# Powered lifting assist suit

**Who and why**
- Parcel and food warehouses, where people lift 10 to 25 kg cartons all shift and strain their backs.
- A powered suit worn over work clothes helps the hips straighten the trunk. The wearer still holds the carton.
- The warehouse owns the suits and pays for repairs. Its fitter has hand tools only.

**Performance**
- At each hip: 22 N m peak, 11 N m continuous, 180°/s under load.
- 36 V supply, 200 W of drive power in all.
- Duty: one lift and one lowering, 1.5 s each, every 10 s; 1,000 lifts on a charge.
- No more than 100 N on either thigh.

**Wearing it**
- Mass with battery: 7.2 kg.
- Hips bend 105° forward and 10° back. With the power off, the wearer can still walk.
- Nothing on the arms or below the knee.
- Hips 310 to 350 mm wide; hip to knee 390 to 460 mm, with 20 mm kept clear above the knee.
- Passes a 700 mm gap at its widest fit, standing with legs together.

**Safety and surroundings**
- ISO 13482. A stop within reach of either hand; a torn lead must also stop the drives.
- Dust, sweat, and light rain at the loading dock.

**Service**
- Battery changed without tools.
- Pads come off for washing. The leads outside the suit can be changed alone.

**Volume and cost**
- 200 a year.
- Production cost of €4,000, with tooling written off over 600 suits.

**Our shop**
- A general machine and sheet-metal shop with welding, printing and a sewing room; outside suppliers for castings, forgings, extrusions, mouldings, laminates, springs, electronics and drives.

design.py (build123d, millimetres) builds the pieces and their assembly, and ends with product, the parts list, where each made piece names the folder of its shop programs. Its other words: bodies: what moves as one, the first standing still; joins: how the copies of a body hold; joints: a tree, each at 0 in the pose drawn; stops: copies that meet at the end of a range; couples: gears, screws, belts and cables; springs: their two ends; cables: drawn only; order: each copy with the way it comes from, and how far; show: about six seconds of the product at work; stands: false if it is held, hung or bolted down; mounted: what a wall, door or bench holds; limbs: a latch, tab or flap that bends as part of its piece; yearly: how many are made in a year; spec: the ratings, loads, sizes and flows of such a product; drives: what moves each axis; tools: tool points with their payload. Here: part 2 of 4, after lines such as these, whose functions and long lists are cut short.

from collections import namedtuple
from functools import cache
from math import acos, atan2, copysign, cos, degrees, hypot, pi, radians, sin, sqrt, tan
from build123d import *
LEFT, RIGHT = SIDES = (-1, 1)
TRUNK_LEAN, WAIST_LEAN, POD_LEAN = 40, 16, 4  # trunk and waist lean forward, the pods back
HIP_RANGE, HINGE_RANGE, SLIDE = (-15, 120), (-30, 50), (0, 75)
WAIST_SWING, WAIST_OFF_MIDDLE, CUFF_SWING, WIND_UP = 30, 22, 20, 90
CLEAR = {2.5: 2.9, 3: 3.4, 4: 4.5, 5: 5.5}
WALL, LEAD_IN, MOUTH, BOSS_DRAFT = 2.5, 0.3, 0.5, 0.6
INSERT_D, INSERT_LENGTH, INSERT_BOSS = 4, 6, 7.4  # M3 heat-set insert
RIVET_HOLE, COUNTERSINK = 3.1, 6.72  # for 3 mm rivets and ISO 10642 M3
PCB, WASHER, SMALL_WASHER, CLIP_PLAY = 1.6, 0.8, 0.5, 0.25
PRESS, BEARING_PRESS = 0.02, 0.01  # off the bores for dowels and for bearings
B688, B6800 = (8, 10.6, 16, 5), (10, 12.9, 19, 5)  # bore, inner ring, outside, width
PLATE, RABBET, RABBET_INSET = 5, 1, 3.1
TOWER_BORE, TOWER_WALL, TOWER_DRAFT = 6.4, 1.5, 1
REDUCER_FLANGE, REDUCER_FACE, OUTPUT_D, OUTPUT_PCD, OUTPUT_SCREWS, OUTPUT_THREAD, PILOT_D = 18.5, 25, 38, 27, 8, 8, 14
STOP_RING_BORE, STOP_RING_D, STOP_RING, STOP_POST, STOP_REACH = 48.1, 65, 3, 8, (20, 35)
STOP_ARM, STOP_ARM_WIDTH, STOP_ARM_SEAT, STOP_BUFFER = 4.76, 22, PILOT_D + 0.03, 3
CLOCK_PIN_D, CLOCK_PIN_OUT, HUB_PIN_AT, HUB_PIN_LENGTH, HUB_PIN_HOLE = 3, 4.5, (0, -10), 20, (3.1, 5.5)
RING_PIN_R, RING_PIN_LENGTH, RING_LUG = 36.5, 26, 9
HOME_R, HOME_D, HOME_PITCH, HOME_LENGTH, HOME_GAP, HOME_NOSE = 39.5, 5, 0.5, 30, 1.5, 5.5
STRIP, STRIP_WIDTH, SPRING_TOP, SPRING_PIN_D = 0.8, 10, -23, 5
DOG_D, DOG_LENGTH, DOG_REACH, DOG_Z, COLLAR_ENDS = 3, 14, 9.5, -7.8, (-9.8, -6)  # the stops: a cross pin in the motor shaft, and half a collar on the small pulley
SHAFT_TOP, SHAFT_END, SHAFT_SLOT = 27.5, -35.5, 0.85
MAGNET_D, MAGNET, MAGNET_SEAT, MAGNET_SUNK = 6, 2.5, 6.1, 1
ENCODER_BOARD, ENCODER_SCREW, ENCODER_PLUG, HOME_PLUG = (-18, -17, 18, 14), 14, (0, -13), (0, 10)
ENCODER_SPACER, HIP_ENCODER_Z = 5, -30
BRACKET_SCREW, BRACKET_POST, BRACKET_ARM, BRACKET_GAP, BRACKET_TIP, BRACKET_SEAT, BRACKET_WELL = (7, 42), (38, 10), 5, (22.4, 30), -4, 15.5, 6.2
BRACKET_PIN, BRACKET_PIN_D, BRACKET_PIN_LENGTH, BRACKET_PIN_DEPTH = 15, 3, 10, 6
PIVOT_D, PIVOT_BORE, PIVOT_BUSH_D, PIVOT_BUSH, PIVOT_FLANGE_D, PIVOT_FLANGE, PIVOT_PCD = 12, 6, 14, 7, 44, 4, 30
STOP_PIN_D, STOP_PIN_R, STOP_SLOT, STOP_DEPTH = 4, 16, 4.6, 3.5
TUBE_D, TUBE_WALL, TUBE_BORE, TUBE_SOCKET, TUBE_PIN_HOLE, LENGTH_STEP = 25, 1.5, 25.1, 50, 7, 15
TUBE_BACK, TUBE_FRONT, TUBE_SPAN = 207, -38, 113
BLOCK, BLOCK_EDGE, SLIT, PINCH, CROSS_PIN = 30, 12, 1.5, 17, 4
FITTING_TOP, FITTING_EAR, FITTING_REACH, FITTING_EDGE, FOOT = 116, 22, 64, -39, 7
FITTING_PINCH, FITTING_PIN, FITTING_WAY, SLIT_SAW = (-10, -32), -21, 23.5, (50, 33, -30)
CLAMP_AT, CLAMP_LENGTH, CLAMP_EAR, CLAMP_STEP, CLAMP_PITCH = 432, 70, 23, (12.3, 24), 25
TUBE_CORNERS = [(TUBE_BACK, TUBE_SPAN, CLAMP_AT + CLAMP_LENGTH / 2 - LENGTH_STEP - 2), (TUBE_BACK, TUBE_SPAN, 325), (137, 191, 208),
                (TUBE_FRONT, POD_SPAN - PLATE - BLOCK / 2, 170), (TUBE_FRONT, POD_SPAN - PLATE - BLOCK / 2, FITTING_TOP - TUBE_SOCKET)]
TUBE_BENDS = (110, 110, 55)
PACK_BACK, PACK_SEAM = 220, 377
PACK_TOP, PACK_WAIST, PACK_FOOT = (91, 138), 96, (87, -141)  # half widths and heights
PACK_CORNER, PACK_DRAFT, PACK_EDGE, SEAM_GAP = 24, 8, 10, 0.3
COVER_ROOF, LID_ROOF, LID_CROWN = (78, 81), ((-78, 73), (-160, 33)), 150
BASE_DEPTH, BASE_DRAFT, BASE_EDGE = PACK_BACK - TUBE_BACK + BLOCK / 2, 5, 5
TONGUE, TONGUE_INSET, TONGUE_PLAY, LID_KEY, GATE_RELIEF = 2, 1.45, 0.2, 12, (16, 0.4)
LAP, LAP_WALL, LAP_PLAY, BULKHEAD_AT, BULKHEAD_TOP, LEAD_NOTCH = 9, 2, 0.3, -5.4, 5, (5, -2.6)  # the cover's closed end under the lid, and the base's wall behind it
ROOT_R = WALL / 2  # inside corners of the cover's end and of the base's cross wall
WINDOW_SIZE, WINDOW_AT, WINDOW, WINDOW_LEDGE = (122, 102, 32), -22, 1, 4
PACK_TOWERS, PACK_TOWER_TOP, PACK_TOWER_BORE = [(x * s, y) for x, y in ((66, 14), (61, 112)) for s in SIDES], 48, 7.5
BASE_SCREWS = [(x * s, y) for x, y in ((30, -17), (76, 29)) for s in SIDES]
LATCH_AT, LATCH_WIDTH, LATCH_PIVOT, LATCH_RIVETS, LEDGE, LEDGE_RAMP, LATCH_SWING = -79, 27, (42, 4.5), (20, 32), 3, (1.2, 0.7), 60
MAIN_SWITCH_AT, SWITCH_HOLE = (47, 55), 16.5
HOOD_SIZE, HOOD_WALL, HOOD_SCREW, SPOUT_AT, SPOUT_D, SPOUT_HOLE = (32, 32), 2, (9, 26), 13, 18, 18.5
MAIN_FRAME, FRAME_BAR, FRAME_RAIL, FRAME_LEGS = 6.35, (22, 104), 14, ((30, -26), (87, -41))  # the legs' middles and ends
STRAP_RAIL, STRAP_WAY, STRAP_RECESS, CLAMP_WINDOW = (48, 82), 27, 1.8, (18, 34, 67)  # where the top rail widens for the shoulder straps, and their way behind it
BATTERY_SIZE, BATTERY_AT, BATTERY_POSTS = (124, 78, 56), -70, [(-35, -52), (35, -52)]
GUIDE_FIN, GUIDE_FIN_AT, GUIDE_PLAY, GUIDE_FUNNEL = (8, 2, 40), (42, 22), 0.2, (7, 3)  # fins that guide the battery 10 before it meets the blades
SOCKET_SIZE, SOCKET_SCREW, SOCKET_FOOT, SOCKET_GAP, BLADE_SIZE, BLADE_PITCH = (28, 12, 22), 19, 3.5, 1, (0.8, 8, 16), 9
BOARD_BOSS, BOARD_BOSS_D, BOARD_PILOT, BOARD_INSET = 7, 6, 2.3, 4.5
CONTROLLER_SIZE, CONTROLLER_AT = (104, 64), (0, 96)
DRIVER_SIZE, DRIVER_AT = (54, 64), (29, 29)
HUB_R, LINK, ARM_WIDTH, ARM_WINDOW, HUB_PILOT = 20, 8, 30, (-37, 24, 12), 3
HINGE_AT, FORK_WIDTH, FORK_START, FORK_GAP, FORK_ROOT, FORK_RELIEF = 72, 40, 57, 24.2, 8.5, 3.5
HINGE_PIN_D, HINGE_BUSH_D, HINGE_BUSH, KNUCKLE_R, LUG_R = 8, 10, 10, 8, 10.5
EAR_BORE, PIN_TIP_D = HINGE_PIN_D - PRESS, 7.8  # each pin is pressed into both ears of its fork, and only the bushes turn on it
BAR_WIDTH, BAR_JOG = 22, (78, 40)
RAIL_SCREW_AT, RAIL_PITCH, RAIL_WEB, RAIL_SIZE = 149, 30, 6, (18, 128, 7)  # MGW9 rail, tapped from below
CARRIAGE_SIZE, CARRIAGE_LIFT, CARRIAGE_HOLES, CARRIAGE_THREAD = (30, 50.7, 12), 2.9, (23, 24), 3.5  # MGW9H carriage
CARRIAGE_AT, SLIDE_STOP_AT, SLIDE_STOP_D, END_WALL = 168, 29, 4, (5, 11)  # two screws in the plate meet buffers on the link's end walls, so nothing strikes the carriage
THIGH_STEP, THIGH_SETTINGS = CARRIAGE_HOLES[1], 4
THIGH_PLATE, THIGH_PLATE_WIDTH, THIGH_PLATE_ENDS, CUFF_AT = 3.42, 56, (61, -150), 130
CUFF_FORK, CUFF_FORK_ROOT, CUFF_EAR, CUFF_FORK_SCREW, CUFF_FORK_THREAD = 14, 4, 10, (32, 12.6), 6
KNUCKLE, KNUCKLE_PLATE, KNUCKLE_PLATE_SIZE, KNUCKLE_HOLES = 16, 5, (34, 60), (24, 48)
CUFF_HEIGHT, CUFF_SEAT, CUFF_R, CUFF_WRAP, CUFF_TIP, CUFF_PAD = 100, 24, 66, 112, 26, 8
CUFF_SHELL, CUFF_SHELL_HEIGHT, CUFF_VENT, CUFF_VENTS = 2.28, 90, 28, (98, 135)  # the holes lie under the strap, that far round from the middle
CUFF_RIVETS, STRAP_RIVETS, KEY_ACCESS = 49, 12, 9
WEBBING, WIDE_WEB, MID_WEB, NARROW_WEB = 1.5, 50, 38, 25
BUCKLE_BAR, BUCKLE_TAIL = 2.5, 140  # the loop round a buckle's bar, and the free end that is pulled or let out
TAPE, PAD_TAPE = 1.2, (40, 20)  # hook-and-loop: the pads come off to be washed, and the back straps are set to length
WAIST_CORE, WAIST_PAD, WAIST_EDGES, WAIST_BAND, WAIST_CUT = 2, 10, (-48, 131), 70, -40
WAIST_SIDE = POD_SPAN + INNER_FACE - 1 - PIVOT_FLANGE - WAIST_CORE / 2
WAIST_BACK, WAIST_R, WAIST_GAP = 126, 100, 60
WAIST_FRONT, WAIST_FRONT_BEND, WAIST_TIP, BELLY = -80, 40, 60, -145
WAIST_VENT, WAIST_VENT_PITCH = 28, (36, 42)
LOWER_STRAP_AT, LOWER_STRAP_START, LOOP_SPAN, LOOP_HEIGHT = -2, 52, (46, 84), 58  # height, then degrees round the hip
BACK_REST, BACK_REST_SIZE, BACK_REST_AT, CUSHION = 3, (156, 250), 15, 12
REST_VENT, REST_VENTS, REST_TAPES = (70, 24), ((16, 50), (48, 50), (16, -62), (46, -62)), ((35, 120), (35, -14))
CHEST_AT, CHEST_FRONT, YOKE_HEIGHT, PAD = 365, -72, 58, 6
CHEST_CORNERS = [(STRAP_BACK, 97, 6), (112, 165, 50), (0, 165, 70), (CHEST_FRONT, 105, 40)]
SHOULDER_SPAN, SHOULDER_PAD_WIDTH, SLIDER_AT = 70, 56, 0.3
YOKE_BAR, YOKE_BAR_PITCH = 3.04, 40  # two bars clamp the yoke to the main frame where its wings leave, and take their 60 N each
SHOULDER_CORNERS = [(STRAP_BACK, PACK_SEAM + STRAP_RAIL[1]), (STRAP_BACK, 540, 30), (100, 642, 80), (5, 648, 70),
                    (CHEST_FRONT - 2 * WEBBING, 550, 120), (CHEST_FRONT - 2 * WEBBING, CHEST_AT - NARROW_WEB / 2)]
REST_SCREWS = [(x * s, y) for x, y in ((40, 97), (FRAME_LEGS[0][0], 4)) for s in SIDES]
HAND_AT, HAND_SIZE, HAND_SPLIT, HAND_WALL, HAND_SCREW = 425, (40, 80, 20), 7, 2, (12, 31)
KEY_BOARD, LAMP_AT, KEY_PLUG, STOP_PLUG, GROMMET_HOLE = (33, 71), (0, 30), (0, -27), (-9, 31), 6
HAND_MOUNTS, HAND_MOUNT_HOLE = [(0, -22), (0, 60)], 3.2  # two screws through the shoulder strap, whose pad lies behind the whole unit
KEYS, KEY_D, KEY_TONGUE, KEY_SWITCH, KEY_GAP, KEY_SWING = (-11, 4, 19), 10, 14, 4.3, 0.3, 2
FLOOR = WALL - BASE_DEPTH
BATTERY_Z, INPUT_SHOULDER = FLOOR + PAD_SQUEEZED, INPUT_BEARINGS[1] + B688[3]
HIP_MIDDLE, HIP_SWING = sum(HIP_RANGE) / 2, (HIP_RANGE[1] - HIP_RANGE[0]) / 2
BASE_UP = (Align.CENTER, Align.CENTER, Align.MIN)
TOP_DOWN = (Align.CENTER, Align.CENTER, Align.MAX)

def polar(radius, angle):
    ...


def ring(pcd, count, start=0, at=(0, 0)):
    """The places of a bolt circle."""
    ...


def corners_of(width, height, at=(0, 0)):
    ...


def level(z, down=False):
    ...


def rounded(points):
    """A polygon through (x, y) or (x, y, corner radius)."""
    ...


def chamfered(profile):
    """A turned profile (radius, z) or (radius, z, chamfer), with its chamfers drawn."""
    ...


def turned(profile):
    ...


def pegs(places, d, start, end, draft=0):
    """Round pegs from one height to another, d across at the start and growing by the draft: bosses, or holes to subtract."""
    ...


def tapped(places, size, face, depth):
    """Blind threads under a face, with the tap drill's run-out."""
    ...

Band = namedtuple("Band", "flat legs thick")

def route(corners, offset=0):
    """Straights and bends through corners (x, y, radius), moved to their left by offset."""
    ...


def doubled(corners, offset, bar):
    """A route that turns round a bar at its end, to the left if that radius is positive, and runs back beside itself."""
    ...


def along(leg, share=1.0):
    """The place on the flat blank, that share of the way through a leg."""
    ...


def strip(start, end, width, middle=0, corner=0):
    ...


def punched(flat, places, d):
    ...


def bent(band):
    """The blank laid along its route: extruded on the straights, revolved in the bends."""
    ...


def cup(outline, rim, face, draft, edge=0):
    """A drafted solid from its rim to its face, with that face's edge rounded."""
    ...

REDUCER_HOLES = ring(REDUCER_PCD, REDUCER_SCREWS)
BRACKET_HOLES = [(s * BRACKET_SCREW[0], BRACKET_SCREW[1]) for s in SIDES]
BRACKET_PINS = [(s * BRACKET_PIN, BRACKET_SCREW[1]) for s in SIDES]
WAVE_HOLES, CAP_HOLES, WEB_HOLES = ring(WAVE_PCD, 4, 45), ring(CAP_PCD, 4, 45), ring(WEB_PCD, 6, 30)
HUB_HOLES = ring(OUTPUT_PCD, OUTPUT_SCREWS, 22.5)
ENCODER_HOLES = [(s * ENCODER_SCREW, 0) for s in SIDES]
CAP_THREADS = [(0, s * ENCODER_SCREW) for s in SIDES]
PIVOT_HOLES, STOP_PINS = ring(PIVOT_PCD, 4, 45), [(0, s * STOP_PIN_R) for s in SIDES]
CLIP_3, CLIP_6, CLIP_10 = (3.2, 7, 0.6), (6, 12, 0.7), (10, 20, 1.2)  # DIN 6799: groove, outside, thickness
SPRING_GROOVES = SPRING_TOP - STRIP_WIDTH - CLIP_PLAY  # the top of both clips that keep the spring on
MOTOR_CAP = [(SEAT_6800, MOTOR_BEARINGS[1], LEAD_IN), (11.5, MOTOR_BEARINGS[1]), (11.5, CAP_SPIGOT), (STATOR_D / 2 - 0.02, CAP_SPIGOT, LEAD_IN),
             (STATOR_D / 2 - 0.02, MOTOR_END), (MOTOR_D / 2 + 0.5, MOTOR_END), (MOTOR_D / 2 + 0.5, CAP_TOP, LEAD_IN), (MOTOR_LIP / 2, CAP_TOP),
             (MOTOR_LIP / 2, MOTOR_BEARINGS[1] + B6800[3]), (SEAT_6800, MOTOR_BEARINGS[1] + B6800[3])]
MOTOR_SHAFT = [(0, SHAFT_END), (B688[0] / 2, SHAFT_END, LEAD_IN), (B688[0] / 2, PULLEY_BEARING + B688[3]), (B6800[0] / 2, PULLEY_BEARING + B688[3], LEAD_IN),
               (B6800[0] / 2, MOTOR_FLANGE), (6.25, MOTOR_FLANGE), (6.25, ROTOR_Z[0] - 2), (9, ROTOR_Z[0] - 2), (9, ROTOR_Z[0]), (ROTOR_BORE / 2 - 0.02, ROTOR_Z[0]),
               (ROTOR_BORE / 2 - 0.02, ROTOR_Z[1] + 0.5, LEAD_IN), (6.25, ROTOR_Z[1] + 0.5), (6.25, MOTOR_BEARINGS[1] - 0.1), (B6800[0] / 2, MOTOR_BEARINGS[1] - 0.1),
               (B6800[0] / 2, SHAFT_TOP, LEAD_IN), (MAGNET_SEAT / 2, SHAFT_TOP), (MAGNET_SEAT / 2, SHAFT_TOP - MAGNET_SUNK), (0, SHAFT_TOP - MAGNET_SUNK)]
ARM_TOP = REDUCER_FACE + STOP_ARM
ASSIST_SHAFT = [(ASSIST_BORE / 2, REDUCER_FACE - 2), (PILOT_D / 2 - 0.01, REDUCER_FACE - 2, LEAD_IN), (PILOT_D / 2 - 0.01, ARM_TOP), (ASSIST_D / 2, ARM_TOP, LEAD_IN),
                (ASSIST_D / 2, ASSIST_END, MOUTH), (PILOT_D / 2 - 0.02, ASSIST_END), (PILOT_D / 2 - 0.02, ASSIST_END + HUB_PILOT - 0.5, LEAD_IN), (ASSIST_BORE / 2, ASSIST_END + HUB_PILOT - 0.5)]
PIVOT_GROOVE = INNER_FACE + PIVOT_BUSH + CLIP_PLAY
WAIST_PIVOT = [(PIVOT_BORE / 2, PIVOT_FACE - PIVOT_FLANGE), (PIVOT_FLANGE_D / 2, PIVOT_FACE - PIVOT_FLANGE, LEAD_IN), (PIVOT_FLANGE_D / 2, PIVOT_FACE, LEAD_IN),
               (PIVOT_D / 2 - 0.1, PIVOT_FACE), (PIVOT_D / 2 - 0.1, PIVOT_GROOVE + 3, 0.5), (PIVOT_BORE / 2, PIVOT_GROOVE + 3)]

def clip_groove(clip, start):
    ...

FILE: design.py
def make_motor_cap():
    with BuildPart() as cap:
        add(turned(MOTOR_CAP))
        for places, d in ((CAP_HOLES, CLEAR[2.5]), (CAP_THREADS, 2.5)):
            with Locations(*places):
                Hole(d / 2)
    return cap.part


def make_motor_shaft():
    with BuildPart() as shaft:
        add(turned(MOTOR_SHAFT))
        add(clip_groove(CLIP_6, SPRING_GROOVES - CLIP_6[2] - 0.05), mode=Mode.SUBTRACT)
        with Locations((0, 0, SPRING_TOP)):
            Box(2 * B688[0], SHAFT_SLOT, SPRING_TOP - SHAFT_END, align=TOP_DOWN, mode=Mode.SUBTRACT)
        with Locations(Plane((0, 0, DOG_Z), z_dir=(0, 1, 0))):
            Hole((DOG_D - PRESS) / 2)
    return shaft.part


def make_assist_shaft():
    """The hub's screws pass through it into the reducer's output."""
    with BuildPart() as shaft:
        add(turned(ASSIST_SHAFT))
        for places, d in ((HUB_HOLES, CLEAR[5]), ([HUB_PIN_AT], CLOCK_PIN_D - PRESS)):
            with Locations(*places):
                Hole(d / 2)
    return shaft.part


RING_TOP = REDUCER_FLANGE + STOP_RING


def stop_posts():
    (near, far), face = STOP_REACH, STOP_ARM_WIDTH / 2 + STOP_BUFFER
    with BuildSketch() as posts:
        with Locations(*(Rot(0, 0, s * HIP_SWING) * Pos(-s * (face + STOP_POST / 2), (near + far) / 2) for s in SIDES)):
            RectangleRounded(STOP_POST, far - near, 1)
    return posts.sketch


def stop_ring_outline():
    with BuildSketch() as outline:
        Circle(STOP_RING_D / 2)
        add(stop_posts())
        SlotCenterPoint((0, RING_PIN_R / 2), (0, RING_PIN_R), RING_LUG)
        fillet([corner for corner in outline.vertices() if abs(hypot(corner.X, corner.Y) - STOP_RING_D / 2) < 0.01], 2.5)
    return outline.sketch


def make_stop_ring():
    """It is piloted on the reducer's case, under all ten of its screws; the dowel in its lug finds one hole in the sub-frame."""
    with BuildPart() as collar:
        with BuildSketch(level(REDUCER_FLANGE)):
            add(stop_ring_outline())
        extrude(amount=STOP_RING)
        with BuildSketch(level(RING_TOP)):
            add(stop_posts())
        extrude(amount=ARM_TOP - RING_TOP)
        add(turned([(0, REDUCER_FLANGE), (STOP_RING_BORE / 2 + LEAD_IN, REDUCER_FLANGE), (STOP_RING_BORE / 2, REDUCER_FLANGE + LEAD_IN),
                    (STOP_RING_BORE / 2, RING_TOP), (0, RING_TOP)]), mode=Mode.SUBTRACT)
        for places, d in ((REDUCER_HOLES, CLEAR[3]), ([(0, RING_PIN_R)], CLOCK_PIN_D - PRESS)):
            with Locations(*places):
                Hole(d / 2)
    return collar.part


def make_stop_arm():
    """The hub's screws clamp it between the reducer's output and the assist shaft; it points straight away from the lever, and is the same either way up."""
    half, far = STOP_ARM_WIDTH / 2, STOP_REACH[1]
    edge = [(half, 0), (half, far + 1, 1), (HOME_NOSE, HOME_R + HOME_NOSE, 4)]
    with BuildPart() as arm:
        with BuildSketch():
            Circle(HUB_R)
            add(rounded(edge + [(-p[0], *p[1:]) for p in reversed(edge)]))
        extrude(amount=STOP_ARM)
        for places, d in (([(0, 0)], STOP_ARM_SEAT), (HUB_HOLES, CLEAR[5]), ([HUB_PIN_AT], CLOCK_PIN_D - PRESS), ([(0, HOME_R)], MAGNET_SEAT)):
            with Locations(*places):
                Hole(d / 2)
    return arm.part


def make_waist_pivot():
    with BuildPart() as pivot:
        add(turned(WAIST_PIVOT))
        add(clip_groove(CLIP_10, PIVOT_GROOVE), mode=Mode.SUBTRACT)
        for places, d in ((PIVOT_HOLES, 4), (STOP_PINS, STOP_PIN_D - PRESS)):
            with Locations(*places):
                Hole(d / 2)
    return pivot.part


def bracket_post():
    width, depth = BRACKET_POST
    return strip(-width / 2, width / 2, depth, BRACKET_SCREW[1], 3)


def bracket_fork():
    (width, depth), (gap, root) = BRACKET_POST, BRACKET_GAP
    half = [(gap / 2, root, 6), (gap / 2, BRACKET_TIP, 3), (width / 2, BRACKET_TIP, 3), (width / 2, BRACKET_SCREW[1] + depth / 2, 3)]
    return rounded(half + [(-p[0], *p[1:]) for p in reversed(half)])


def make_encoder_bracket():
    """A post inside the belt's loop, with a fork that holds the hip encoder under the large pulley; two dowels centre it on the shaft."""
    top = HIP_ENCODER_Z - PCB
    with BuildPart() as bracket:
        for outline, height in ((bracket_post(), -PLATE - top), (bracket_fork(), -BRACKET_ARM)):
            with BuildSketch(level(top)):
                add(outline)
            extrude(amount=height, dir=(0, 0, 1))
        add(pegs(BRACKET_HOLES, CLEAR[3], top, -PLATE) + pegs(BRACKET_HOLES, BRACKET_WELL, top - BRACKET_ARM, -PLATE - BRACKET_SEAT), mode=Mode.SUBTRACT)
        seat, drilled = -PLATE - BRACKET_PIN_DEPTH, BRACKET_PIN_D - 0.2
        add(pegs(BRACKET_PINS, BRACKET_PIN_D + PRESS, seat, -PLATE) + pegs(BRACKET_PINS, drilled, seat - 1, seat), mode=Mode.SUBTRACT)
        with Locations(*ENCODER_HOLES):
            Hole(2.5 / 2)
    return bracket.part


# ================================================================ circuit boards
def board_holes(size, at=(0, 0)):
    return corners_of(size[0] - 2 * BOARD_INSET, size[1] - 2 * BOARD_INSET, at)


def board(box, holes, d):
    with BuildPart() as laminate:
        extrude(punched(strip(box[0], box[2], box[3] - box[1], (box[1] + box[3]) / 2, 2), holes, d), PCB, dir=(0, 0, 1))
    return laminate.part


def centred(size):
    return -size[0] / 2, -size[1] / 2, size[0] / 2, size[1] / 2


HAND_SCREWS = [(s * HAND_SCREW[0], s * HAND_SCREW[1]) for s in SIDES]


def make_encoder_board():
    return board(ENCODER_BOARD, ENCODER_HOLES, 2.7)


def make_controller_board():
    return board(centred(CONTROLLER_SIZE), board_holes(CONTROLLER_SIZE), 3.2)


def make_driver_board():
    return board(centred(DRIVER_SIZE), board_holes(DRIVER_SIZE), 3.2)


def make_key_board():
    return board(centred(KEY_BOARD), HAND_SCREWS, 2.7)


# ================================================================ tube frame
CLAMP_Y = CLAMP_AT - PACK_SEAM
HOOD_Y = CLAMP_Y + CLAMP_LENGTH / 2
CLAMP_HOLES = [(PINCH, k * CLAMP_PITCH) for k in (-1, 0, 1)]
CLAMP_THREADS = [(s * (TUBE_SPAN + x), CLAMP_Y + y) for s in SIDES for x, y in CLAMP_HOLES]
CLAMP_PINS = [(PINCH, s * CLAMP_PITCH / 2) for s in SIDES]
CLAMP_PIN_HOLES = [(s * (TUBE_SPAN + x), CLAMP_Y + y) for s in SIDES for x, y in CLAMP_PINS]
INDEX_HOLES = [(0, s * LENGTH_STEP) for s in SIDES]
INDEX_THREADS = [(s * TUBE_SPAN, CLAMP_Y - LENGTH_STEP) for s in SIDES]
HOOD_THREADS = [(s * (TUBE_SPAN + HOOD_SCREW[0]), HOOD_Y + HOOD_SCREW[1]) for s in SIDES]
YOKE_BARS = [(s * FRAME_LEGS[1][0], CHEST_AT - PACK_SEAM) for s in SIDES]
YOKE_THREADS = [(x, y + s * YOKE_BAR_PITCH / 2) for x, y in YOKE_BARS for s in SIDES]
TUBE_HOLES = [*(((TUBE_BACK, TUBE_SPAN, CLAMP_AT - k * LENGTH_STEP), (-1, 0, 0), TUBE_D / 2) for k in range(3)),  # on the axis, way out, depth
              ((TUBE_FRONT, TUBE_CORNERS[-1][1], FITTING_TOP + FITTING_PIN), (0, 1, 0), TUBE_D + 3)]


def tube_path(side):
    with BuildLine() as path:
        FilletPolyline([(x, side * y, z) for x, y, z in TUBE_CORNERS], radius=TUBE_BENDS)
    return path.wire()


def make_side_tube(side):
    with BuildPart() as tube:
        with BuildSketch(Plane(TUBE_CORNERS[0])):
            Circle(TUBE_D / 2)
            Circle(TUBE_D / 2 - TUBE_WALL, mode=Mode.SUBTRACT)
        sweep(path=tube_path(RIGHT))
        for at, way, depth in TUBE_HOLES:
            with Locations(Plane(at, z_dir=way).offset(TUBE_D / 2)):
                Cylinder(TUBE_PIN_HOLE / 2, depth, align=TOP_DOWN, mode=Mode.SUBTRACT)
        if side == LEFT:
            mirror(about=Plane.XZ, mode=Mode.REPLACE)
    return tube.part


def make_tube_clamp():
    """A slit block on the main frame: Y along the tube, Z up from the frame."""
    step, ear = CLAMP_STEP
    with BuildPart() as clamp:
        with BuildSketch(Plane.XZ):
            add(rounded([(-BLOCK / 2, 0), (CLAMP_EAR, 0), (CLAMP_EAR, ear), (step, ear), (step, BLOCK), (-BLOCK / 2, BLOCK, BLOCK_EDGE)]))
            with Locations((0, BLOCK / 2)):
                Circle(TUBE_BORE / 2, mode=Mode.SUBTRACT)
                Rectangle(CLAMP_EAR, SLIT, align=(Align.MIN, Align.CENTER), mode=Mode.SUBTRACT)
        extrude(amount=CLAMP_LENGTH / 2, both=True)
        for s in SIDES:
            with Locations(Plane((0, s * CLAMP_LENGTH / 2, BLOCK / 2), z_dir=(0, s, 0))):
                Cone(TUBE_BORE / 2, TUBE_BORE / 2 + MOUTH, MOUTH, align=TOP_DOWN, mode=Mode.SUBTRACT)
        with Locations(*CLAMP_HOLES):
            Hole(CLEAR[5] / 2)
        add(pegs(INDEX_HOLES, CLEAR[4], 0, BLOCK / 2) + pegs(CLAMP_PINS, CROSS_PIN - PRESS, 0, BLOCK / 2), mode=Mode.SUBTRACT)
    return clamp.part


def main_frame_blank():
    (low, high), edge, half_leg = FRAME_BAR, TUBE_SPAN + CLAMP_EAR, FRAME_RAIL / 2
    horn, inner, (step, rail), (width, height, y) = HOOD_Y + HOOD_SIZE[1], TUBE_SPAN - BLOCK / 2, STRAP_RAIL, CLAMP_WINDOW
    legs = [corner for (x, end), root in zip(FRAME_LEGS, (low, low - 2)) for corner in ((x - half_leg, low, 6), (x - half_leg, end, 3), (x + half_leg, end, 3), (x + half_leg, root, 6))]
    half = [*legs, (edge, low - 2, 4), (edge, HOOD_Y + 4, 10), (TUBE_SPAN + BLOCK / 2, HOOD_Y + 14, 10), (TUBE_SPAN + BLOCK / 2, horn, 5), (inner, horn, 5), (inner, high, 6)]
    window = [(inner - 4, low + FRAME_RAIL, 8), (inner - 4, rail, 8), (step, rail, 4), (step - 8, high - FRAME_RAIL, 8)]
    with BuildSketch() as blank:
        add(rounded(half + [(-p[0], *p[1:]) for p in reversed(half)]))
        add(rounded(window + [(-p[0], *p[1:]) for p in reversed(window)]), mode=Mode.SUBTRACT)
        with Locations(*((s * TUBE_SPAN, y) for s in SIDES)):
            RectangleRounded(width, height, 6, mode=Mode.SUBTRACT)
    return blank.sketch


def make_main_frame():
    with BuildPart() as frame:
        extrude(main_frame_blank(), MAIN_FRAME, dir=(0, 0, 1))
        for places, d in ((CLAMP_THREADS, 5), (BASE_SCREWS + REST_SCREWS + HOOD_THREADS + YOKE_THREADS + INDEX_THREADS, 4), (CLAMP_PIN_HOLES, CROSS_PIN + PRESS)):
            with Locations(*places):
                Hole(d / 2)
        with Locations(*((s * SHOULDER_SPAN, (STRAP_RAIL[1] + FRAME_BAR[1]) / 2, MAIN_FRAME) for s in SIDES)):
            Box(STRAP_WAY, 2 * FRAME_RAIL, STRAP_RECESS, align=TOP_DOWN, mode=Mode.SUBTRACT)
    return frame.part


def make_yoke_bar():
    with BuildPart() as bar:
        with BuildSketch():
            RectangleRounded(FRAME_RAIL, YOKE_HEIGHT, 3)
            with GridLocations(0, YOKE_BAR_PITCH, 1, 2):
                Circle(CLEAR[4] / 2, mode=Mode.SUBTRACT)
        extrude(amount=YOKE_BAR)
    return bar.part


def make_cable_hood():
    """An elbow over the tube's upper end, with a spout into the backpack: origin on the tube's axis."""
    length, inner = HOOD_SIZE[1], BLOCK / 2 - HOOD_SIZE[0]
    with BuildPart() as hood:
        extrude(rounded([(inner, 0), (BLOCK / 2, 0), (BLOCK / 2, length, 6), (inner, length, 2)]), BLOCK / 2, both=True)
        with Locations(Plane((inner, SPOUT_AT, 0), z_dir=(-1, 0, 0))):
            Cylinder(SPOUT_D / 2, 9, align=BASE_UP)
        room = BLOCK / 2 - HOOD_WALL
        extrude(rounded([(inner + HOOD_WALL, 0), (room, 0), (room, SPOUT_AT + 10, 14), (inner + HOOD_WALL, SPOUT_AT + 10)]), room, both=True, mode=Mode.SUBTRACT)
        with Locations(Plane((inner, SPOUT_AT, 0), z_dir=(-1, 0, 0))):
            Hole(SPOUT_D / 2 - 1.5, 10)
        with Locations(HOOD_SCREW):
            Hole(CLEAR[4] / 2)
    return hood.part


# ================================================================ backpack
BOARD_SCREWS = board_holes(CONTROLLER_SIZE, CONTROLLER_AT) + [p for s in SIDES for p in board_holes(DRIVER_SIZE, (s * DRIVER_AT[0], DRIVER_AT[1]))]
SOCKET_Y = BATTERY_AT + BATTERY_SIZE[1] / 2 + SOCKET_GAP + SOCKET_SIZE[1] / 2
SOCKET_SCREWS = [(s * SOCKET_SCREW, SOCKET_Y) for s in SIDES]


def pack_outline(inset=0, end=None):
    """The rim's outline; for one end alone, its sides run straight on past the seam."""
    half = [(*PACK_FOOT, PACK_CORNER), (PACK_WAIST, 0), (*PACK_TOP, PACK_CORNER)]
    if end:
        half = sorted([(*end, PACK_CORNER), (PACK_WAIST + (PACK_WAIST - end[0]) / 2, -end[1] / 2, PACK_CORNER)], key=lambda p: p[1])
    with BuildSketch() as outline:
        add(rounded(half + [(-p[0], *p[1:]) for p in reversed(half)]))
        if inset:
            offset(amount=-inset, kind=Kind.INTERSECTION)
    return outline.sketch


def side_wall(side, y, z=0, draft=PACK_DRAFT):
    """The outside of the backpack's side wall: Z pointing out, Y up the wall."""
    end = PACK_TOP if y > 0 else PACK_FOOT
    out = Vector(side, (PACK_WAIST - end[0]) / end[1]).normalized()
    rim = Vector(side * (PACK_WAIST + (end[0] - PACK_WAIST) * y / end[1]), y, z)
    return Plane(rim - out * (z * tan(radians(draft))), x_dir=(-out.Y, out.X, 0), z_dir=out + Vector(0, 0, tan(radians(draft))))


def pack_form(end, wall=0):
    """The solid form of the cover (PACK_TOP) or of the lid (PACK_FOOT), running on past the seam."""
    seam, knee = COVER_ROOF[0], LID_ROOF[0]
    if end == PACK_TOP:
        roof = [(-end[1], 2 * seam - COVER_ROOF[1] - wall), (2 * end[1], 2 * COVER_ROOF[1] - seam - wall)]
    else:
        roof = [(LID_ROOF[1][0], LID_ROOF[1][1] - 1.1 * wall), (knee[0], knee[1] - wall, LID_CROWN - wall), (-knee[0], 2 * seam - knee[1] - wall)]
    with BuildPart() as form:
        add(cup(pack_outline(wall, end), 0, COVER_ROOF[1] + 5, PACK_DRAFT))
        with BuildSketch(Plane.YZ):
            add(rounded([(roof[0][0], -1), (roof[-1][0], -1), *reversed(roof)]))
        extrude(amount=2 * PACK_WAIST, both=True, mode=Mode.INTERSECT)
        fillet([e for e in form.edges() if e.bounding_box().min.Z > 20 and e.bounding_box().size.Y > 0.01 or
                e.bounding_box().min.Z > 20 and abs(e.center().Y - knee[0]) > 35], PACK_EDGE - wall)
    return form.part


def rebate(end):
    """The room in the rim for the base's tongue."""
    return cup(pack_outline(TONGUE_INSET - TONGUE_PLAY, end), 0, TONGUE + TONGUE_PLAY, 1)


def pack_shell(end):
    with BuildPart() as shell:
        add(pack_form(end))
        add(pack_form(end, WALL), mode=Mode.SUBTRACT)
        add(rebate(end), mode=Mode.SUBTRACT)
        up = end[1] / abs(end[1])
        split(bisect_by=Plane((0, up * SEAM_GAP, 0), z_dir=(0, up, 0)))
    return shell.part


def slice_of(form, start, end, start_draft=0, end_draft=0):
    """What lies between two faces across the backpack, at those heights on the rim; a draft leans a face toward the top."""
    depth = COVER_ROOF[1] + 5
    with BuildPart() as share:
        with BuildSketch(Plane.YZ):
            add(rounded([(start, 0), (end, 0), (end + depth * tan(radians(end_draft)), depth), (start + depth * tan(radians(start_draft)), depth)]))
        extrude(amount=2 * PACK_WAIST, both=True)
        add(form, mode=Mode.INTERSECT)
    return share.part


def lap_form(wall=0):
    """The cover's end, which laps under the lid and shuts the boards off from the battery; with a wall, the room in it."""
    with BuildPart() as form:
        add(slice_of(pack_form(PACK_FOOT, WALL + LAP_PLAY + wall), wall - LAP, SEAM_GAP + 1 + 4 * wall, 1))
        fillet([e for e in form.faces().sort_by(Axis.Y)[0].edges() if e.center().Z > 1], ROOT_R + LAP_WALL - wall)
    return form.part


def make_pack_cover(drilled=True):
    roof = COVER_ROOF[0] - WALL
    with BuildPart() as cover:
        add([lap_form(), slice_of(pack_form(PACK_TOP, WALL / 2 + 0.5), SEAM_GAP, SEAM_GAP + LAP_WALL - 0.4, 0, BOSS_DRAFT)])
        add([lap_form(LAP_WALL), rebate(PACK_TOP)], mode=Mode.SUBTRACT)
        add(pack_shell(PACK_TOP))
        for x, y in PACK_TOWERS:
            rise = (COVER_ROOF[1] - COVER_ROOF[0]) * y / PACK_TOP[1]
            add(pegs([(x, y)], INSERT_BOSS, PACK_TOWER_TOP, roof + rise + 0.5, BOSS_DRAFT))
            seat = PACK_TOWER_TOP + INSERT_LENGTH + 1
            add(pegs([(x, y)], INSERT_D, PACK_TOWER_TOP, seat) + pegs([(x, y)], INSERT_D, seat, roof + rise, -0.5), mode=Mode.SUBTRACT)
        if drilled:
            with Locations(side_wall(RIGHT, *MAIN_SWITCH_AT)):
                Hole(SWITCH_HOLE / 2, 2 * WALL)
    return cover.part


def window_place():
    """On the lid's flat, Z pointing out."""
    slope = (COVER_ROOF[0] - LID_ROOF[0][1]) / -LID_ROOF[0][0]
    return Plane((0, WINDOW_AT, COVER_ROOF[0] + slope * WINDOW_AT), x_dir=(1, 0, 0), z_dir=(0, -slope, 1))


def window_outline(inset=0):
    top, low, height = (size / 2 - inset for size in WINDOW_SIZE)
    return rounded([(-low, -height, 3), (low, -height, 3), (top, height, 3), (-top, height, 3)])


def make_window():
    with BuildPart() as pane:
        extrude(window_outline(0.4), WINDOW, dir=(0, 0, 1))
    return pane.part


def lid_keys(length):
    """Where the tongue is left out, and the lid's full wall comes down into the gap."""
    with BuildPart() as keys:
        with Locations(*(side_wall(s, LATCH_AT, draft=0) for s in SIDES)):
            Box(length, TONGUE + 0.3, WALL + 0.1, align=(Align.CENTER, Align.MIN, Align.MAX))
    return keys.part.solids()


def latch_holes():
    return [Plane(side_wall(s, LATCH_AT).location * Pos(0, y)) for s in SIDES for y in LATCH_RIVETS]


def make_battery_lid(drilled=True):
    battery_top = BATTERY_Z + BATTERY_SIZE[2]
    with BuildPart() as lid:
        add(pack_shell(PACK_FOOT))
        add([key & pack_form(PACK_FOOT) for key in lid_keys(LID_KEY - 0.3)])
        post_end = LID_ROOF[0][1] - 0.5
        add(pegs(BATTERY_POSTS, 9, battery_top, post_end, BOSS_DRAFT))
        add(pegs(BATTERY_POSTS, 6.4, battery_top, post_end - 1, -0.5), mode=Mode.SUBTRACT)
        with BuildSketch(window_place().offset(-WINDOW)):
            add(window_outline())
        extrude(amount=2 * WINDOW, dir=(0, 0, 1), mode=Mode.SUBTRACT)
        with BuildSketch(window_place()):
            add(window_outline(WINDOW_LEDGE))
        extrude(amount=2 * WALL, dir=(0, 0, -1), mode=Mode.SUBTRACT)
        if drilled:
            with Locations(*latch_holes()):
                Hole(RIVET_HOLE / 2, 2 * WALL)
    return lid.part


def base_form(wall=0):
    return cup(pack_outline(wall), 0, wall - BASE_DEPTH, BASE_DRAFT, BASE_EDGE - wall)


def pack_towers(wall):
    """The wells that the cover's screws sit in, grown by a wall."""
    return pegs(PACK_TOWERS, PACK_TOWER_BORE + 2 * wall, PACK_TOWER_TOP - WALL * (1 - wall / TOWER_WALL), -BASE_DEPTH, TOWER_DRAFT)


def spout_place(side):
    return Plane((side * PACK_WAIST, HOOD_Y + SPOUT_AT, BLOCK / 2 - BASE_DEPTH), z_dir=(side, 0, 0))


def gate_reliefs():
    """Shallow notches in the base's rim, under the gate stubs of cover and lid."""
    width, depth = GATE_RELIEF
    with BuildPart() as reliefs:
        with BuildSketch(level(0, down=True)):
            with Locations((0, -PACK_TOP[1]), (0, -PACK_FOOT[1])):
                Rectangle(width, 2 * TONGUE_INSET)
        extrude(amount=depth, taper=BASE_DRAFT)
    return reliefs.part.solids()


def bulkhead():
    """The base's cross wall, before it is trimmed to the side walls."""
    return cup(strip(-PACK_WAIST, PACK_WAIST, LAP_WALL, BULKHEAD_AT), FLOOR, BULKHEAD_TOP, BOSS_DRAFT)


def base_bays():
    """The rooms for the battery and for the boards, rounded where they meet the cross wall."""
    with BuildPart() as bays:
        add(base_form(WALL))
        add(bulkhead(), mode=Mode.SUBTRACT)
        fillet([e for e in bays.edges(Select.LAST) if e.center().Z < -1 and abs(e.center().Y - BULKHEAD_AT) < LAP_WALL], ROOT_R)
    return bays.part.solids()


def bulkhead_crest():
    """What stands of the cross wall above the rim: it ties the tongues, and reaches up behind the cover's end."""
    inset = WALL + LAP_WALL + 2 * LAP_PLAY + TONGUE * tan(radians(PACK_DRAFT))
    return bulkhead() & (cup(pack_outline(WALL - 0.5), 0, TONGUE, 1) + cup(pack_outline(inset), TONGUE, BULKHEAD_TOP + 1, PACK_DRAFT))

def battery_guides():
    """Fins that stand edge-on to the battery, with a funnel at the top."""
    (length, thick, height), (x, y), (drop, flare) = GUIDE_FIN, GUIDE_FIN_AT, GUIDE_FUNNEL
    width, depth = (size + 2 * GUIDE_PLAY for size in BATTERY_SIZE[:2])
    with BuildPart() as fins:
        with BuildSketch(level(FLOOR)):
            with Locations(*corners_of(width + length, 2 * y, (0, BATTERY_AT))):
                Rectangle(length, thick)
            with Locations(*corners_of(2 * x, depth + length, (0, BATTERY_AT))):
                Rectangle(thick, length)
        extrude(amount=height, taper=BOSS_DRAFT)
        for z, out in ((height - drop, 0), (height, flare)):
            with BuildSketch(level(FLOOR + z)):
                with Locations((0, BATTERY_AT)):
                    Rectangle(width + 2 * out, depth + 2 * out)
        loft(mode=Mode.SUBTRACT)
    return fins.part.solids()


def make_pack_base(drilled=True):
    (ramp, rise), (notch, low) = LEDGE_RAMP, LEAD_NOTCH
    with BuildPart() as base:
        add(base_form())
        add(cup(pack_outline(TONGUE_INSET), 0, TONGUE, 1))
        for s in SIDES:  # the ledges that the latches hook under, with a ramp for the hook
            wall = side_wall(s, LATCH_AT, draft=0)
            with BuildSketch(Plane(wall.origin, x_dir=wall.y_dir, z_dir=wall.x_dir)):
                add(rounded([(0, -LEDGE), (0, LEDGE), (rise - WALL, LEDGE), (-WALL, LEDGE - ramp), (-WALL, -LEDGE)]))
            extrude(amount=LATCH_WIDTH / 2, both=True)
        add([*base_bays(), cup(pack_outline(WALL), 0, TONGUE, 0), *lid_keys(LID_KEY), *gate_reliefs()], mode=Mode.SUBTRACT)
        add(pack_towers(TOWER_WALL))
        add(pack_towers(0) + pegs(PACK_TOWERS, CLEAR[3], PACK_TOWER_TOP - WALL, PACK_TOWER_TOP), mode=Mode.SUBTRACT)
        add(pegs(BOARD_SCREWS + SOCKET_SCREWS, BOARD_BOSS_D, FLOOR + BOARD_BOSS, FLOOR, 1))
        add(pegs(BOARD_SCREWS + SOCKET_SCREWS, BOARD_PILOT, FLOOR + BOARD_BOSS, FLOOR - 0.5), mode=Mode.SUBTRACT)
        add([bulkhead_crest(), *battery_guides()])
        with BuildSketch(Plane.XZ):  # the battery's lead lies in a notch of the cross wall
            add(rounded([(-notch / 2, low, 2), (notch / 2, low, 2), (notch / 2 + 0.3, BULKHEAD_TOP + 1), (-notch / 2 - 0.3, BULKHEAD_TOP + 1)]))
        extrude(amount=LAP, mode=Mode.SUBTRACT)
        add(pegs(BASE_SCREWS, CLEAR[4], -BASE_DEPTH, FLOOR), mode=Mode.SUBTRACT)
        if drilled:
            with Locations(*(spout_place(s) for s in SIDES)):
                Hole(SPOUT_HOLE / 2, 12)
    return base.part


# ================================================================ thigh lever
def hip_link_outline():
    arm, fork = ARM_WIDTH / 2, FORK_WIDTH / 2
    with BuildSketch() as outline:
        half = [(arm, 0), (arm, 10 - FORK_START, 12), (fork, -FORK_START), (fork, -HINGE_AT - KNUCKLE_R)]
        add(rounded([(-p[0], *p[1:]) for p in half] + half[::-1]))
        Circle(HUB_R)
        fillet(outline.vertices().filter_by_position(Axis.Y, -HUB_R, -1), 12)
    return outline.sketch


def fork_gap():
    """The gap between the ears, with a flared mouth, and relieved so that the land between the reliefs stops the hinge."""
    tip = -HINGE_AT - KNUCKLE_R
    half = [(FORK_GAP / 2, FORK_ROOT - HINGE_AT), (FORK_GAP / 2, tip + 2), (FORK_GAP / 2 + 2, tip - 2)]
    with BuildSketch() as gap:
        add(rounded(half[::-1] + [(-x, y) for x, y in half]))
        with Locations(*((s * (FORK_GAP / 2 - FORK_RELIEF), FORK_ROOT - HINGE_AT) for s in SIDES)):
            Circle(FORK_RELIEF)
    return gap.sketch


def arm_window():
    with BuildSketch() as window:
        with Locations((0, ARM_WINDOW[0])):
            SlotOverall(*ARM_WINDOW[1:], rotation=90)
    return window.sketch


def pin_mouths(y):
    """The lead-in for a hinge pin at both ends of a fork."""
    return [Plane((s * FORK_WIDTH / 2, y, 0), z_dir=(s, 0, 0)) * pegs([(0, 0)], EAR_BORE + 2 * LEAD_IN, 0, -2 * LEAD_IN, -45)[0] for s in SIDES]


def make_hip_link():
    """Origin on the hip axis, on the assist shaft's face."""
    with BuildPart() as link:
        extrude(hip_link_outline(), LINK, both=True)
        with BuildSketch(Plane.YZ):
            add(rounded([(HUB_R + 1, 0), (HUB_R + 1, LINK), (-HINGE_AT, LINK), (-HINGE_AT, -LINK), (-FORK_START, -LINK), (-FORK_START, 0)]))
            with Locations((-HINGE_AT, 0)):
                Circle(KNUCKLE_R)
                Circle(EAR_BORE / 2, mode=Mode.SUBTRACT)
        extrude(amount=FORK_WIDTH, both=True, mode=Mode.INTERSECT)
        for opening in (fork_gap(), arm_window()):
            extrude(opening, LINK, both=True, mode=Mode.SUBTRACT)
        add(pegs([(0, 0)], PILOT_D, 0, HUB_PILOT) + pegs([(0, 0)], PILOT_D + 2 * LEAD_IN, 0, LEAD_IN, -45) + pin_mouths(-HINGE_AT), mode=Mode.SUBTRACT)
        add(pegs([HUB_PIN_AT], HUB_PIN_HOLE[0], 0, HUB_PIN_HOLE[1]), mode=Mode.SUBTRACT)
        with Locations(*HUB_HOLES):
            Hole(CLEAR[5] / 2)
    return link.part


HINGE_GROOVE = FORK_WIDTH / 2 + CLIP_PLAY
HINGE_PIN = [(0, -FORK_WIDTH / 2 - 1.5), (6, -FORK_WIDTH / 2 - 1.5, 0.5), (6, -FORK_WIDTH / 2), (HINGE_PIN_D / 2, -FORK_WIDTH / 2), (HINGE_PIN_D / 2, FORK_WIDTH / 2 - 0.5),
             (PIN_TIP_D / 2, FORK_WIDTH / 2), (PIN_TIP_D / 2, HINGE_GROOVE + 2.4, 0.5), (0, HINGE_GROOVE + 2.4)]
RAIL_AT, RAIL_SEAT = CARRIAGE_AT - sum(SLIDE) / 2, -BAR_JOG[1] - RAIL_WEB
RAIL_ROOM = SLIDE[1] - SLIDE[0] + 2 * SLIDE_STOP_AT + SLIDE_STOP_D + 2 * STOP_BUFFER
RAIL_HOLES = [(0, k * RAIL_PITCH - RAIL_SCREW_AT) for k in (-1, 0, 1)]
SLIDE_STOPS = [(0, s * SLIDE_STOP_AT) for s in SIDES]
STOP_THREADS = [(x, y - k * THIGH_STEP) for (x, y), count in zip(SLIDE_STOPS, (THIGH_SETTINGS, 2)) for k in range(count)]
CUFF_FORK_SCREWS = corners_of(*CUFF_FORK_SCREW)
CARRIAGE_SCREWS = corners_of(*CARRIAGE_HOLES)
CARRIAGE_SEATS = CARRIAGE_SCREWS + [(x, y - THIGH_STEP) for x, y in CARRIAGE_SCREWS[:2]]


def make_hinge_pin():
    with BuildPart() as pin:
        add(turned(HINGE_PIN))
        add(clip_groove(CLIP_6, HINGE_GROOVE), mode=Mode.SUBTRACT)
    return pin.part


def thigh_link_profile():
    """Seen along the hinge: a knuckle whose two lugs meet the fork's root, a jog toward the thigh, and the flat bar."""
    meet, flank = degrees(acos(FORK_ROOT / LUG_R)), degrees(acos(KNUCKLE_R / LUG_R))
    outer, inner, (jog, drop) = HINGE_RANGE[1] + meet, HINGE_RANGE[0] - meet, BAR_JOG
    start, end, low = *(s * (RAIL_ROOM / 2 + END_WALL[0]) - RAIL_AT for s in (1, -1)), RAIL_SEAT - END_WALL[1]
    with BuildSketch() as profile:
        add(rounded([polar(KNUCKLE_R, outer - flank), polar(LUG_R, outer), (-12, 6.5, 25), (-jog, -drop, 25), (end, -drop, 3), (end, low, 1),
                     (start, low, 1), (start, -33, 12), (-18, -9.5, 20), polar(LUG_R, inner), polar(KNUCKLE_R, inner + flank)]))
        with BuildLine():
            nose = CenterArc((0, 0), KNUCKLE_R, inner + flank, outer - inner - 2 * flank)
            Line(nose @ 1, nose @ 0)
        make_face()
    return profile.sketch


def make_thigh_link():
    """Origin on the hinge's axis."""
    with BuildPart() as link:
        with BuildSketch(Plane.YZ):
            add(thigh_link_profile())
            Circle(HINGE_BUSH_D / 2, mode=Mode.SUBTRACT)
        extrude(amount=BAR_WIDTH / 2, both=True)
        with Locations((0, -RAIL_AT, RAIL_SEAT)):  # the rail's seat, between the walls that stop the slide
            Box(BAR_WIDTH, RAIL_ROOM, END_WALL[1], align=TOP_DOWN, mode=Mode.SUBTRACT)
        with Locations(*RAIL_HOLES):
            Hole(CLEAR[4] / 2)
    return link.part


def thigh_plate_blank():
    top, end = THIGH_PLATE_ENDS
    return strip(-THIGH_PLATE_WIDTH / 2, THIGH_PLATE_WIDTH / 2, top - end, (top + end) / 2, 8)


def make_thigh_plate():
    """Origin under the carriage's middle, at the longest setting."""
    with BuildPart() as plate:
        extrude(thigh_plate_blank(), THIGH_PLATE, dir=(0, 0, 1))
        for places, d in ((CARRIAGE_SEATS, CLEAR[3]), (STOP_THREADS, SLIDE_STOP_D)):
            with Locations(*places):
                Hole(d / 2)
        with Locations(*((x, y - CUFF_AT, THIGH_PLATE) for x, y in CUFF_FORK_SCREWS)):
            CounterSinkHole(CLEAR[3] / 2, COUNTERSINK / 2, counter_sink_angle=90)
    return plate.part


EAR_TIP = round((KNUCKLE_PLATE - KNUCKLE + CUFF_EAR * sin(radians(CUFF_SWING))) / cos(radians(CUFF_SWING)), 2)
KNUCKLE_THREADS = corners_of(*KNUCKLE_HOLES)


def make_cuff_fork():
    """Origin on the pivot; the corners of its ears meet the knuckle's plate at both ends of the swing."""
    half = [(FORK_WIDTH / 2, CUFF_FORK), (FORK_WIDTH / 2, EAR_TIP), (FORK_GAP / 2, EAR_TIP, MOUTH), (FORK_GAP / 2, CUFF_FORK - CUFF_FORK_ROOT)]
    with BuildPart() as fork:
        with BuildSketch(Plane.XZ):
            add(rounded(chamfered(half + [(-p[0], *p[1:]) for p in reversed(half)])))
        extrude(amount=CUFF_EAR, both=True)
        with Locations(Plane.YZ):
            Hole(EAR_BORE / 2)
        add(pin_mouths(0) + tapped(CUFF_FORK_SCREWS, 3, CUFF_FORK, CUFF_FORK_THREAD), mode=Mode.SUBTRACT)
    return fork.part


def knuckle_plate():
    width, height = KNUCKLE_PLATE_SIZE
    return strip(-width / 2, width / 2, height, corner=4)


def make_cuff_knuckle():
    """Origin on the pivot; it takes the same bushes and pin as the thigh link."""
    with BuildPart() as knuckle:
        with BuildSketch(level(-KNUCKLE)):
            add(knuckle_plate())
        extrude(amount=KNUCKLE_PLATE)
        with BuildSketch(Plane.YZ):
            Circle(KNUCKLE_R)
            Rectangle(2 * KNUCKLE_R, KNUCKLE, align=(Align.CENTER, Align.MAX))
            Circle(HINGE_BUSH_D / 2, mode=Mode.SUBTRACT)
        extrude(amount=BAR_WIDTH / 2, both=True)
        with Locations(*KNUCKLE_THREADS):
            Hole(4 / 2)
    return knuckle.part


# Cuff: X to the rear, Y outward from the middle of the shell's seat, Z along the thigh
CUFF_CORNER = CUFF_SEAT + CUFF_R * tan(radians(CUFF_WRAP / 2))
CUFF_END = Vector(CUFF_CORNER, 0) + Vector(*polar(CUFF_CORNER - CUFF_SEAT + CUFF_TIP, -CUFF_WRAP))
CUFF_CORNERS = [(-CUFF_END.X, CUFF_END.Y), (-CUFF_CORNER, 0, CUFF_R), (CUFF_CORNER, 0, CUFF_R), (CUFF_END.X, CUFF_END.Y)]


def knuckle_holes(seat):
    """The knuckle's screws on a blank, whose leg seat lies under the knuckle."""
    return corners_of(*KNUCKLE_HOLES, (along(seat, 0.5), 0))


def strap_rivets(tip):
    """The rivets of the strap's fixed end on a blank, whose leg tip lies on the shell's rear tip."""
    return [(along(tip, 0.5) + s * STRAP_RIVETS / 2, 0) for s in SIDES]


def cuff_shell():
    legs = route(CUFF_CORNERS)
    flat = punched(strip(0, along(legs[-1]), CUFF_SHELL_HEIGHT, corner=6), knuckle_holes(legs[2]), CLEAR[4])
    flat = punched(flat, [(along(legs[2], 0.5) + s * far, 0) for far in CUFF_VENTS for s in SIDES], CUFF_VENT)
    return Band(punched(flat, [(CUFF_TIP / 2, s * CUFF_RIVETS / 2) for s in SIDES] + strap_rivets(legs[-1]), 3.2), legs, CUFF_SHELL)


def cuff_pad():
    legs = route(CUFF_CORNERS, -(CUFF_SHELL + CUFF_PAD) / 2)
    return Band(punched(strip(0, along(legs[-1]), CUFF_HEIGHT, corner=10), knuckle_holes(legs[2]), KEY_ACCESS), legs, CUFF_PAD)


def cuff_strap():
    """Its fixed end is glued round the rear wing and riveted to that wing's tip; none of it lies in the knuckle's joint."""
    inner = (0, CUFF_END.Y + CUFF_END.X * tan(radians(CUFF_WRAP)), CUFF_END.X / sin(radians(CUFF_WRAP)))
    legs = route([(KNUCKLE_PLATE_SIZE[0] / 2 + 1, 0), CUFF_CORNERS[2], inner, CUFF_CORNERS[1], (0, 0)], (CUFF_SHELL + WEBBING) / 2)
    return Band(punched(strip(0, along(legs[-2], 0.6), MID_WEB), strap_rivets(legs[2]), 3.2), legs, WEBBING)


def make_cuff_shell():
    return bent(cuff_shell())


def make_cuff_pad():
    return bent(cuff_pad())


def make_cuff_strap():
    return bent(cuff_strap())


# ================================================================ waist support: X back, Y across, Z up from the hip axis
PIVOT_IN_WAIST = POD_LEAN + WAIST_OFF_MIDDLE + WAIST_LEAN
STRAP_LAYER = WAIST_CORE / 2 + 1.5 * WEBBING
BELT_AT, BUCKLE_REACH = WAIST_EDGES[1] - WAIST_BAND / 2, 24


def waist_front(reach):
    """That far along the panel's slanted front, on the right side."""
    x, y = polar(reach, WAIST_FRONT_BEND)
    return WAIST_FRONT - x, WAIST_SIDE - y


def waist_layer(side, layer, thick):
    corners = [waist_front(WAIST_TIP), (WAIST_FRONT, WAIST_SIDE, 80), (WAIST_BACK, WAIST_SIDE, WAIST_R), (WAIST_BACK, WAIST_GAP)]
    legs = route([(x, side * y, *r) for x, y, *r in corners], side * layer)
    (low, top), end, pivot = WAIST_EDGES, along(legs[-1]), legs[2].at - legs[2].start.X
    flat = rounded([(0, top, 12), (0, top - WAIST_BAND, 12), (pivot + WAIST_CUT, top - WAIST_BAND, 8), (pivot + WAIST_CUT, low, 25), (end, low, 15), (end, top, 15)])
    return flat, legs, thick, pivot


def waist_core(side):
    flat, legs, thick, pivot = waist_layer(side, 0, WAIST_CORE)
    vents = [(along(legs[3], 0.5) + (i - 1.5) * WAIST_VENT_PITCH[0], sum(WAIST_EDGES) / 2 + (j - 1.5) * WAIST_VENT_PITCH[1]) for i in range(4) for j in range(4)]
    return Band(punched(punched(flat, vents, WAIST_VENT), ring(PIVOT_PCD, 4, 45 - PIVOT_IN_WAIST, (pivot, 0)), CLEAR[4]), legs, thick)


def waist_cover(side):
    flat, legs, thick, pivot = waist_layer(side, (WAIST_CORE + WEBBING) / 2, WEBBING)
    return Band(punched(flat, [(pivot, 0)], PIVOT_FLANGE_D + 3), legs, thick)


def waist_pad(side):
    flat, legs, thick, pivot = waist_layer(side, -(WAIST_CORE + WAIST_PAD) / 2, WAIST_PAD)
    return Band(punched(flat, [(pivot, 0)], PIVOT_PCD + KEY_ACCESS), legs, thick)


def round_the_back(layer):
    return route([(0, -WAIST_SIDE), (WAIST_BACK, -WAIST_SIDE, WAIST_R), (WAIST_BACK, WAIST_SIDE, WAIST_R), (0, WAIST_SIDE)], -layer)


def strap_tape(start):
    """Under one end of a back strap, as far as the panel's edge."""
    legs = round_the_back(STRAP_LAYER + (TAPE - WEBBING) / 2)
    return Band(strip(along(legs[1], start / 90), legs[2].at + WAIST_SIDE - WAIST_R - WAIST_GAP, MID_WEB), legs, TAPE)


def back_strap(start):
    legs = round_the_back(STRAP_LAYER + TAPE)
    return Band(strip(along(legs[1], start / 90), along(legs[3], 1 - start / 90), MID_WEB), legs, WEBBING)


def belt_loop():
    legs = round_the_back(STRAP_LAYER + TAPE + WEBBING)
    return Band(strip(*(along(legs[1], angle / 90) for angle in LOOP_SPAN), LOOP_HEIGHT), legs, WEBBING)


def front_belt():
    bend = waist_front((WAIST_FRONT - BELLY) / cos(radians(WAIST_FRONT_BEND)))
    legs = doubled([waist_front(WAIST_TIP / 2), (*bend, 45), (BELLY, BUCKLE_REACH)], -STRAP_LAYER, -BUCKLE_BAR)
    return Band(strip(0, along(legs[len(legs) // 2]) + BUCKLE_TAIL, WIDE_WEB), legs, WEBBING)


def make_waist_core(side):
    return bent(waist_core(side))


def make_waist_cover(side):
    return bent(waist_cover(side))


def make_waist_pad(side):
    return bent(waist_pad(side))


def make_upper_back_strap():
    return bent(back_strap(0))


def make_lower_back_strap():
    return bent(back_strap(LOWER_STRAP_START))


def make_belt_loop():
    return bent(belt_loop())


def make_front_belt():
    return bent(front_belt())


# ================================================================ harness
def back_rest_blank(hole):
    width, height = BACK_REST_SIZE
    top, low = BACK_REST_AT + height / 2, BACK_REST_AT - height / 2
    half = [(width / 2 - 15, low, 25), (width / 2, 0, 200), (width / 2 + 4, top, 20)]
    return punched(rounded(half + [(-p[0], *p[1:]) for p in reversed(half)]), REST_SCREWS, hole)


def make_back_rest():
    with BuildPart() as rest:
        with BuildSketch():
            add(back_rest_blank(CLEAR[4]))
            with Locations(*((s * x, y) for x, y in REST_VENTS for s in SIDES)):
                SlotOverall(*REST_VENT, rotation=90, mode=Mode.SUBTRACT)
        extrude(amount=BACK_REST)
    return rest.part


def make_back_cushion():
    with BuildPart() as cushion:
        extrude(back_rest_blank(12), CUSHION, dir=(0, 0, 1))
    return cushion.part


def yoke():
    """The jacket's back, whose two wings narrow to the chest straps."""
    root, tip = CHEST_CORNERS[:2]
    legs = route([(tip[0], -tip[1]), (root[0], -root[1], root[2]), root, tip[:2]])
    middle, wide, narrow = along(legs[2], 0.5), YOKE_HEIGHT / 2, NARROW_WEB / 2
    half = [(22, -narrow), (40, -narrow), (along(legs[0]) - 1, -wide)]
    edge = half + [(2 * middle - x, y) for x, y in reversed(half)]
    holes = [(middle + x, y + PACK_SEAM - CHEST_AT) for x, y in REST_SCREWS[2:] + YOKE_THREADS]
    return Band(punched(rounded(edge + [(x, -y) for x, y in reversed(edge)]), holes, CLEAR[4]), legs, WEBBING)


def chest_strap():
    legs = doubled([*CHEST_CORNERS, (CHEST_FRONT, BUCKLE_REACH)], -WEBBING, -BUCKLE_BAR)
    return Band(strip(along(legs[0]) - 28, along(legs[len(legs) // 2]) + BUCKLE_TAIL, NARROW_WEB), legs, WEBBING)


def chest_layer(layer, thick, width=WIDE_WEB):
    legs = route([*CHEST_CORNERS, (CHEST_FRONT, BUCKLE_REACH + 36)], layer)
    return Band(strip(along(legs[2]) - 16, along(legs[-1]), width, corner=12), legs, thick)


def chest_cover():
    return chest_layer(0, WEBBING)


def chest_tape():
    """Between cover and pad, which comes off to be washed."""
    return chest_layer((WEBBING + TAPE) / 2, TAPE, MID_WEB)


def chest_pad():
    return chest_layer((WEBBING + PAD) / 2 + TAPE, PAD)


RAIL_LOOP = (MAIN_FRAME - STRAP_RECESS + WEBBING) / 2


def hand_mounts(leg):
    """The hand unit's screws on a blank, whose leg runs up or down the chest; both sides have the holes."""
    return [(leg.at + abs(HAND_AT + y - leg.start.Y), x) for x, y in HAND_MOUNTS]


def shoulder_strap():
    """From the chest over the shoulder, round the main frame's top rail, and back through the slider, where its free end sets the length."""
    legs = doubled(SHOULDER_CORNERS[::-1], 0, RAIL_LOOP)
    return Band(punched(strip(0, along(legs[len(legs) // 2 + 3], 0.95), NARROW_WEB), hand_mounts(legs[0]), HAND_MOUNT_HOLE), legs, WEBBING)


def shoulder_layer(layer, thick, hole, width=SHOULDER_PAD_WIDTH):
    """It runs down to just above the chest pad."""
    legs = route(SHOULDER_CORNERS, layer)
    end = legs[-1].at + legs[-1].start.Y - CHEST_AT - WIDE_WEB / 2 - 2
    return Band(punched(strip(along(legs[2], 0.55), end, width, corner=12), hand_mounts(legs[-1]), hole), legs, thick)


def shoulder_cover():
    return shoulder_layer(WEBBING, WEBBING, HAND_MOUNT_HOLE)


def shoulder_tape():
    return shoulder_layer(1.5 * WEBBING + TAPE / 2, TAPE, KEY_ACCESS, MID_WEB)


def shoulder_pad():
    return shoulder_layer(1.5 * WEBBING + TAPE + PAD / 2, PAD, KEY_ACCESS)


def make_yoke():
    return bent(yoke())


def make_chest_strap():
    return bent(chest_strap())


def make_chest_cover():
    return bent(chest_cover())


def make_chest_pad():
    return bent(chest_pad())


def make_shoulder_strap():
    return bent(shoulder_strap())


def make_shoulder_cover():
    return bent(shoulder_cover())


def make_shoulder_pad():
    return bent(shoulder_pad())


# ================================================================ hand unit
HAND_LEAD_Z = HAND_SPLIT + PCB + 4
KEY_PLACES = [(0, y) for y in KEYS]
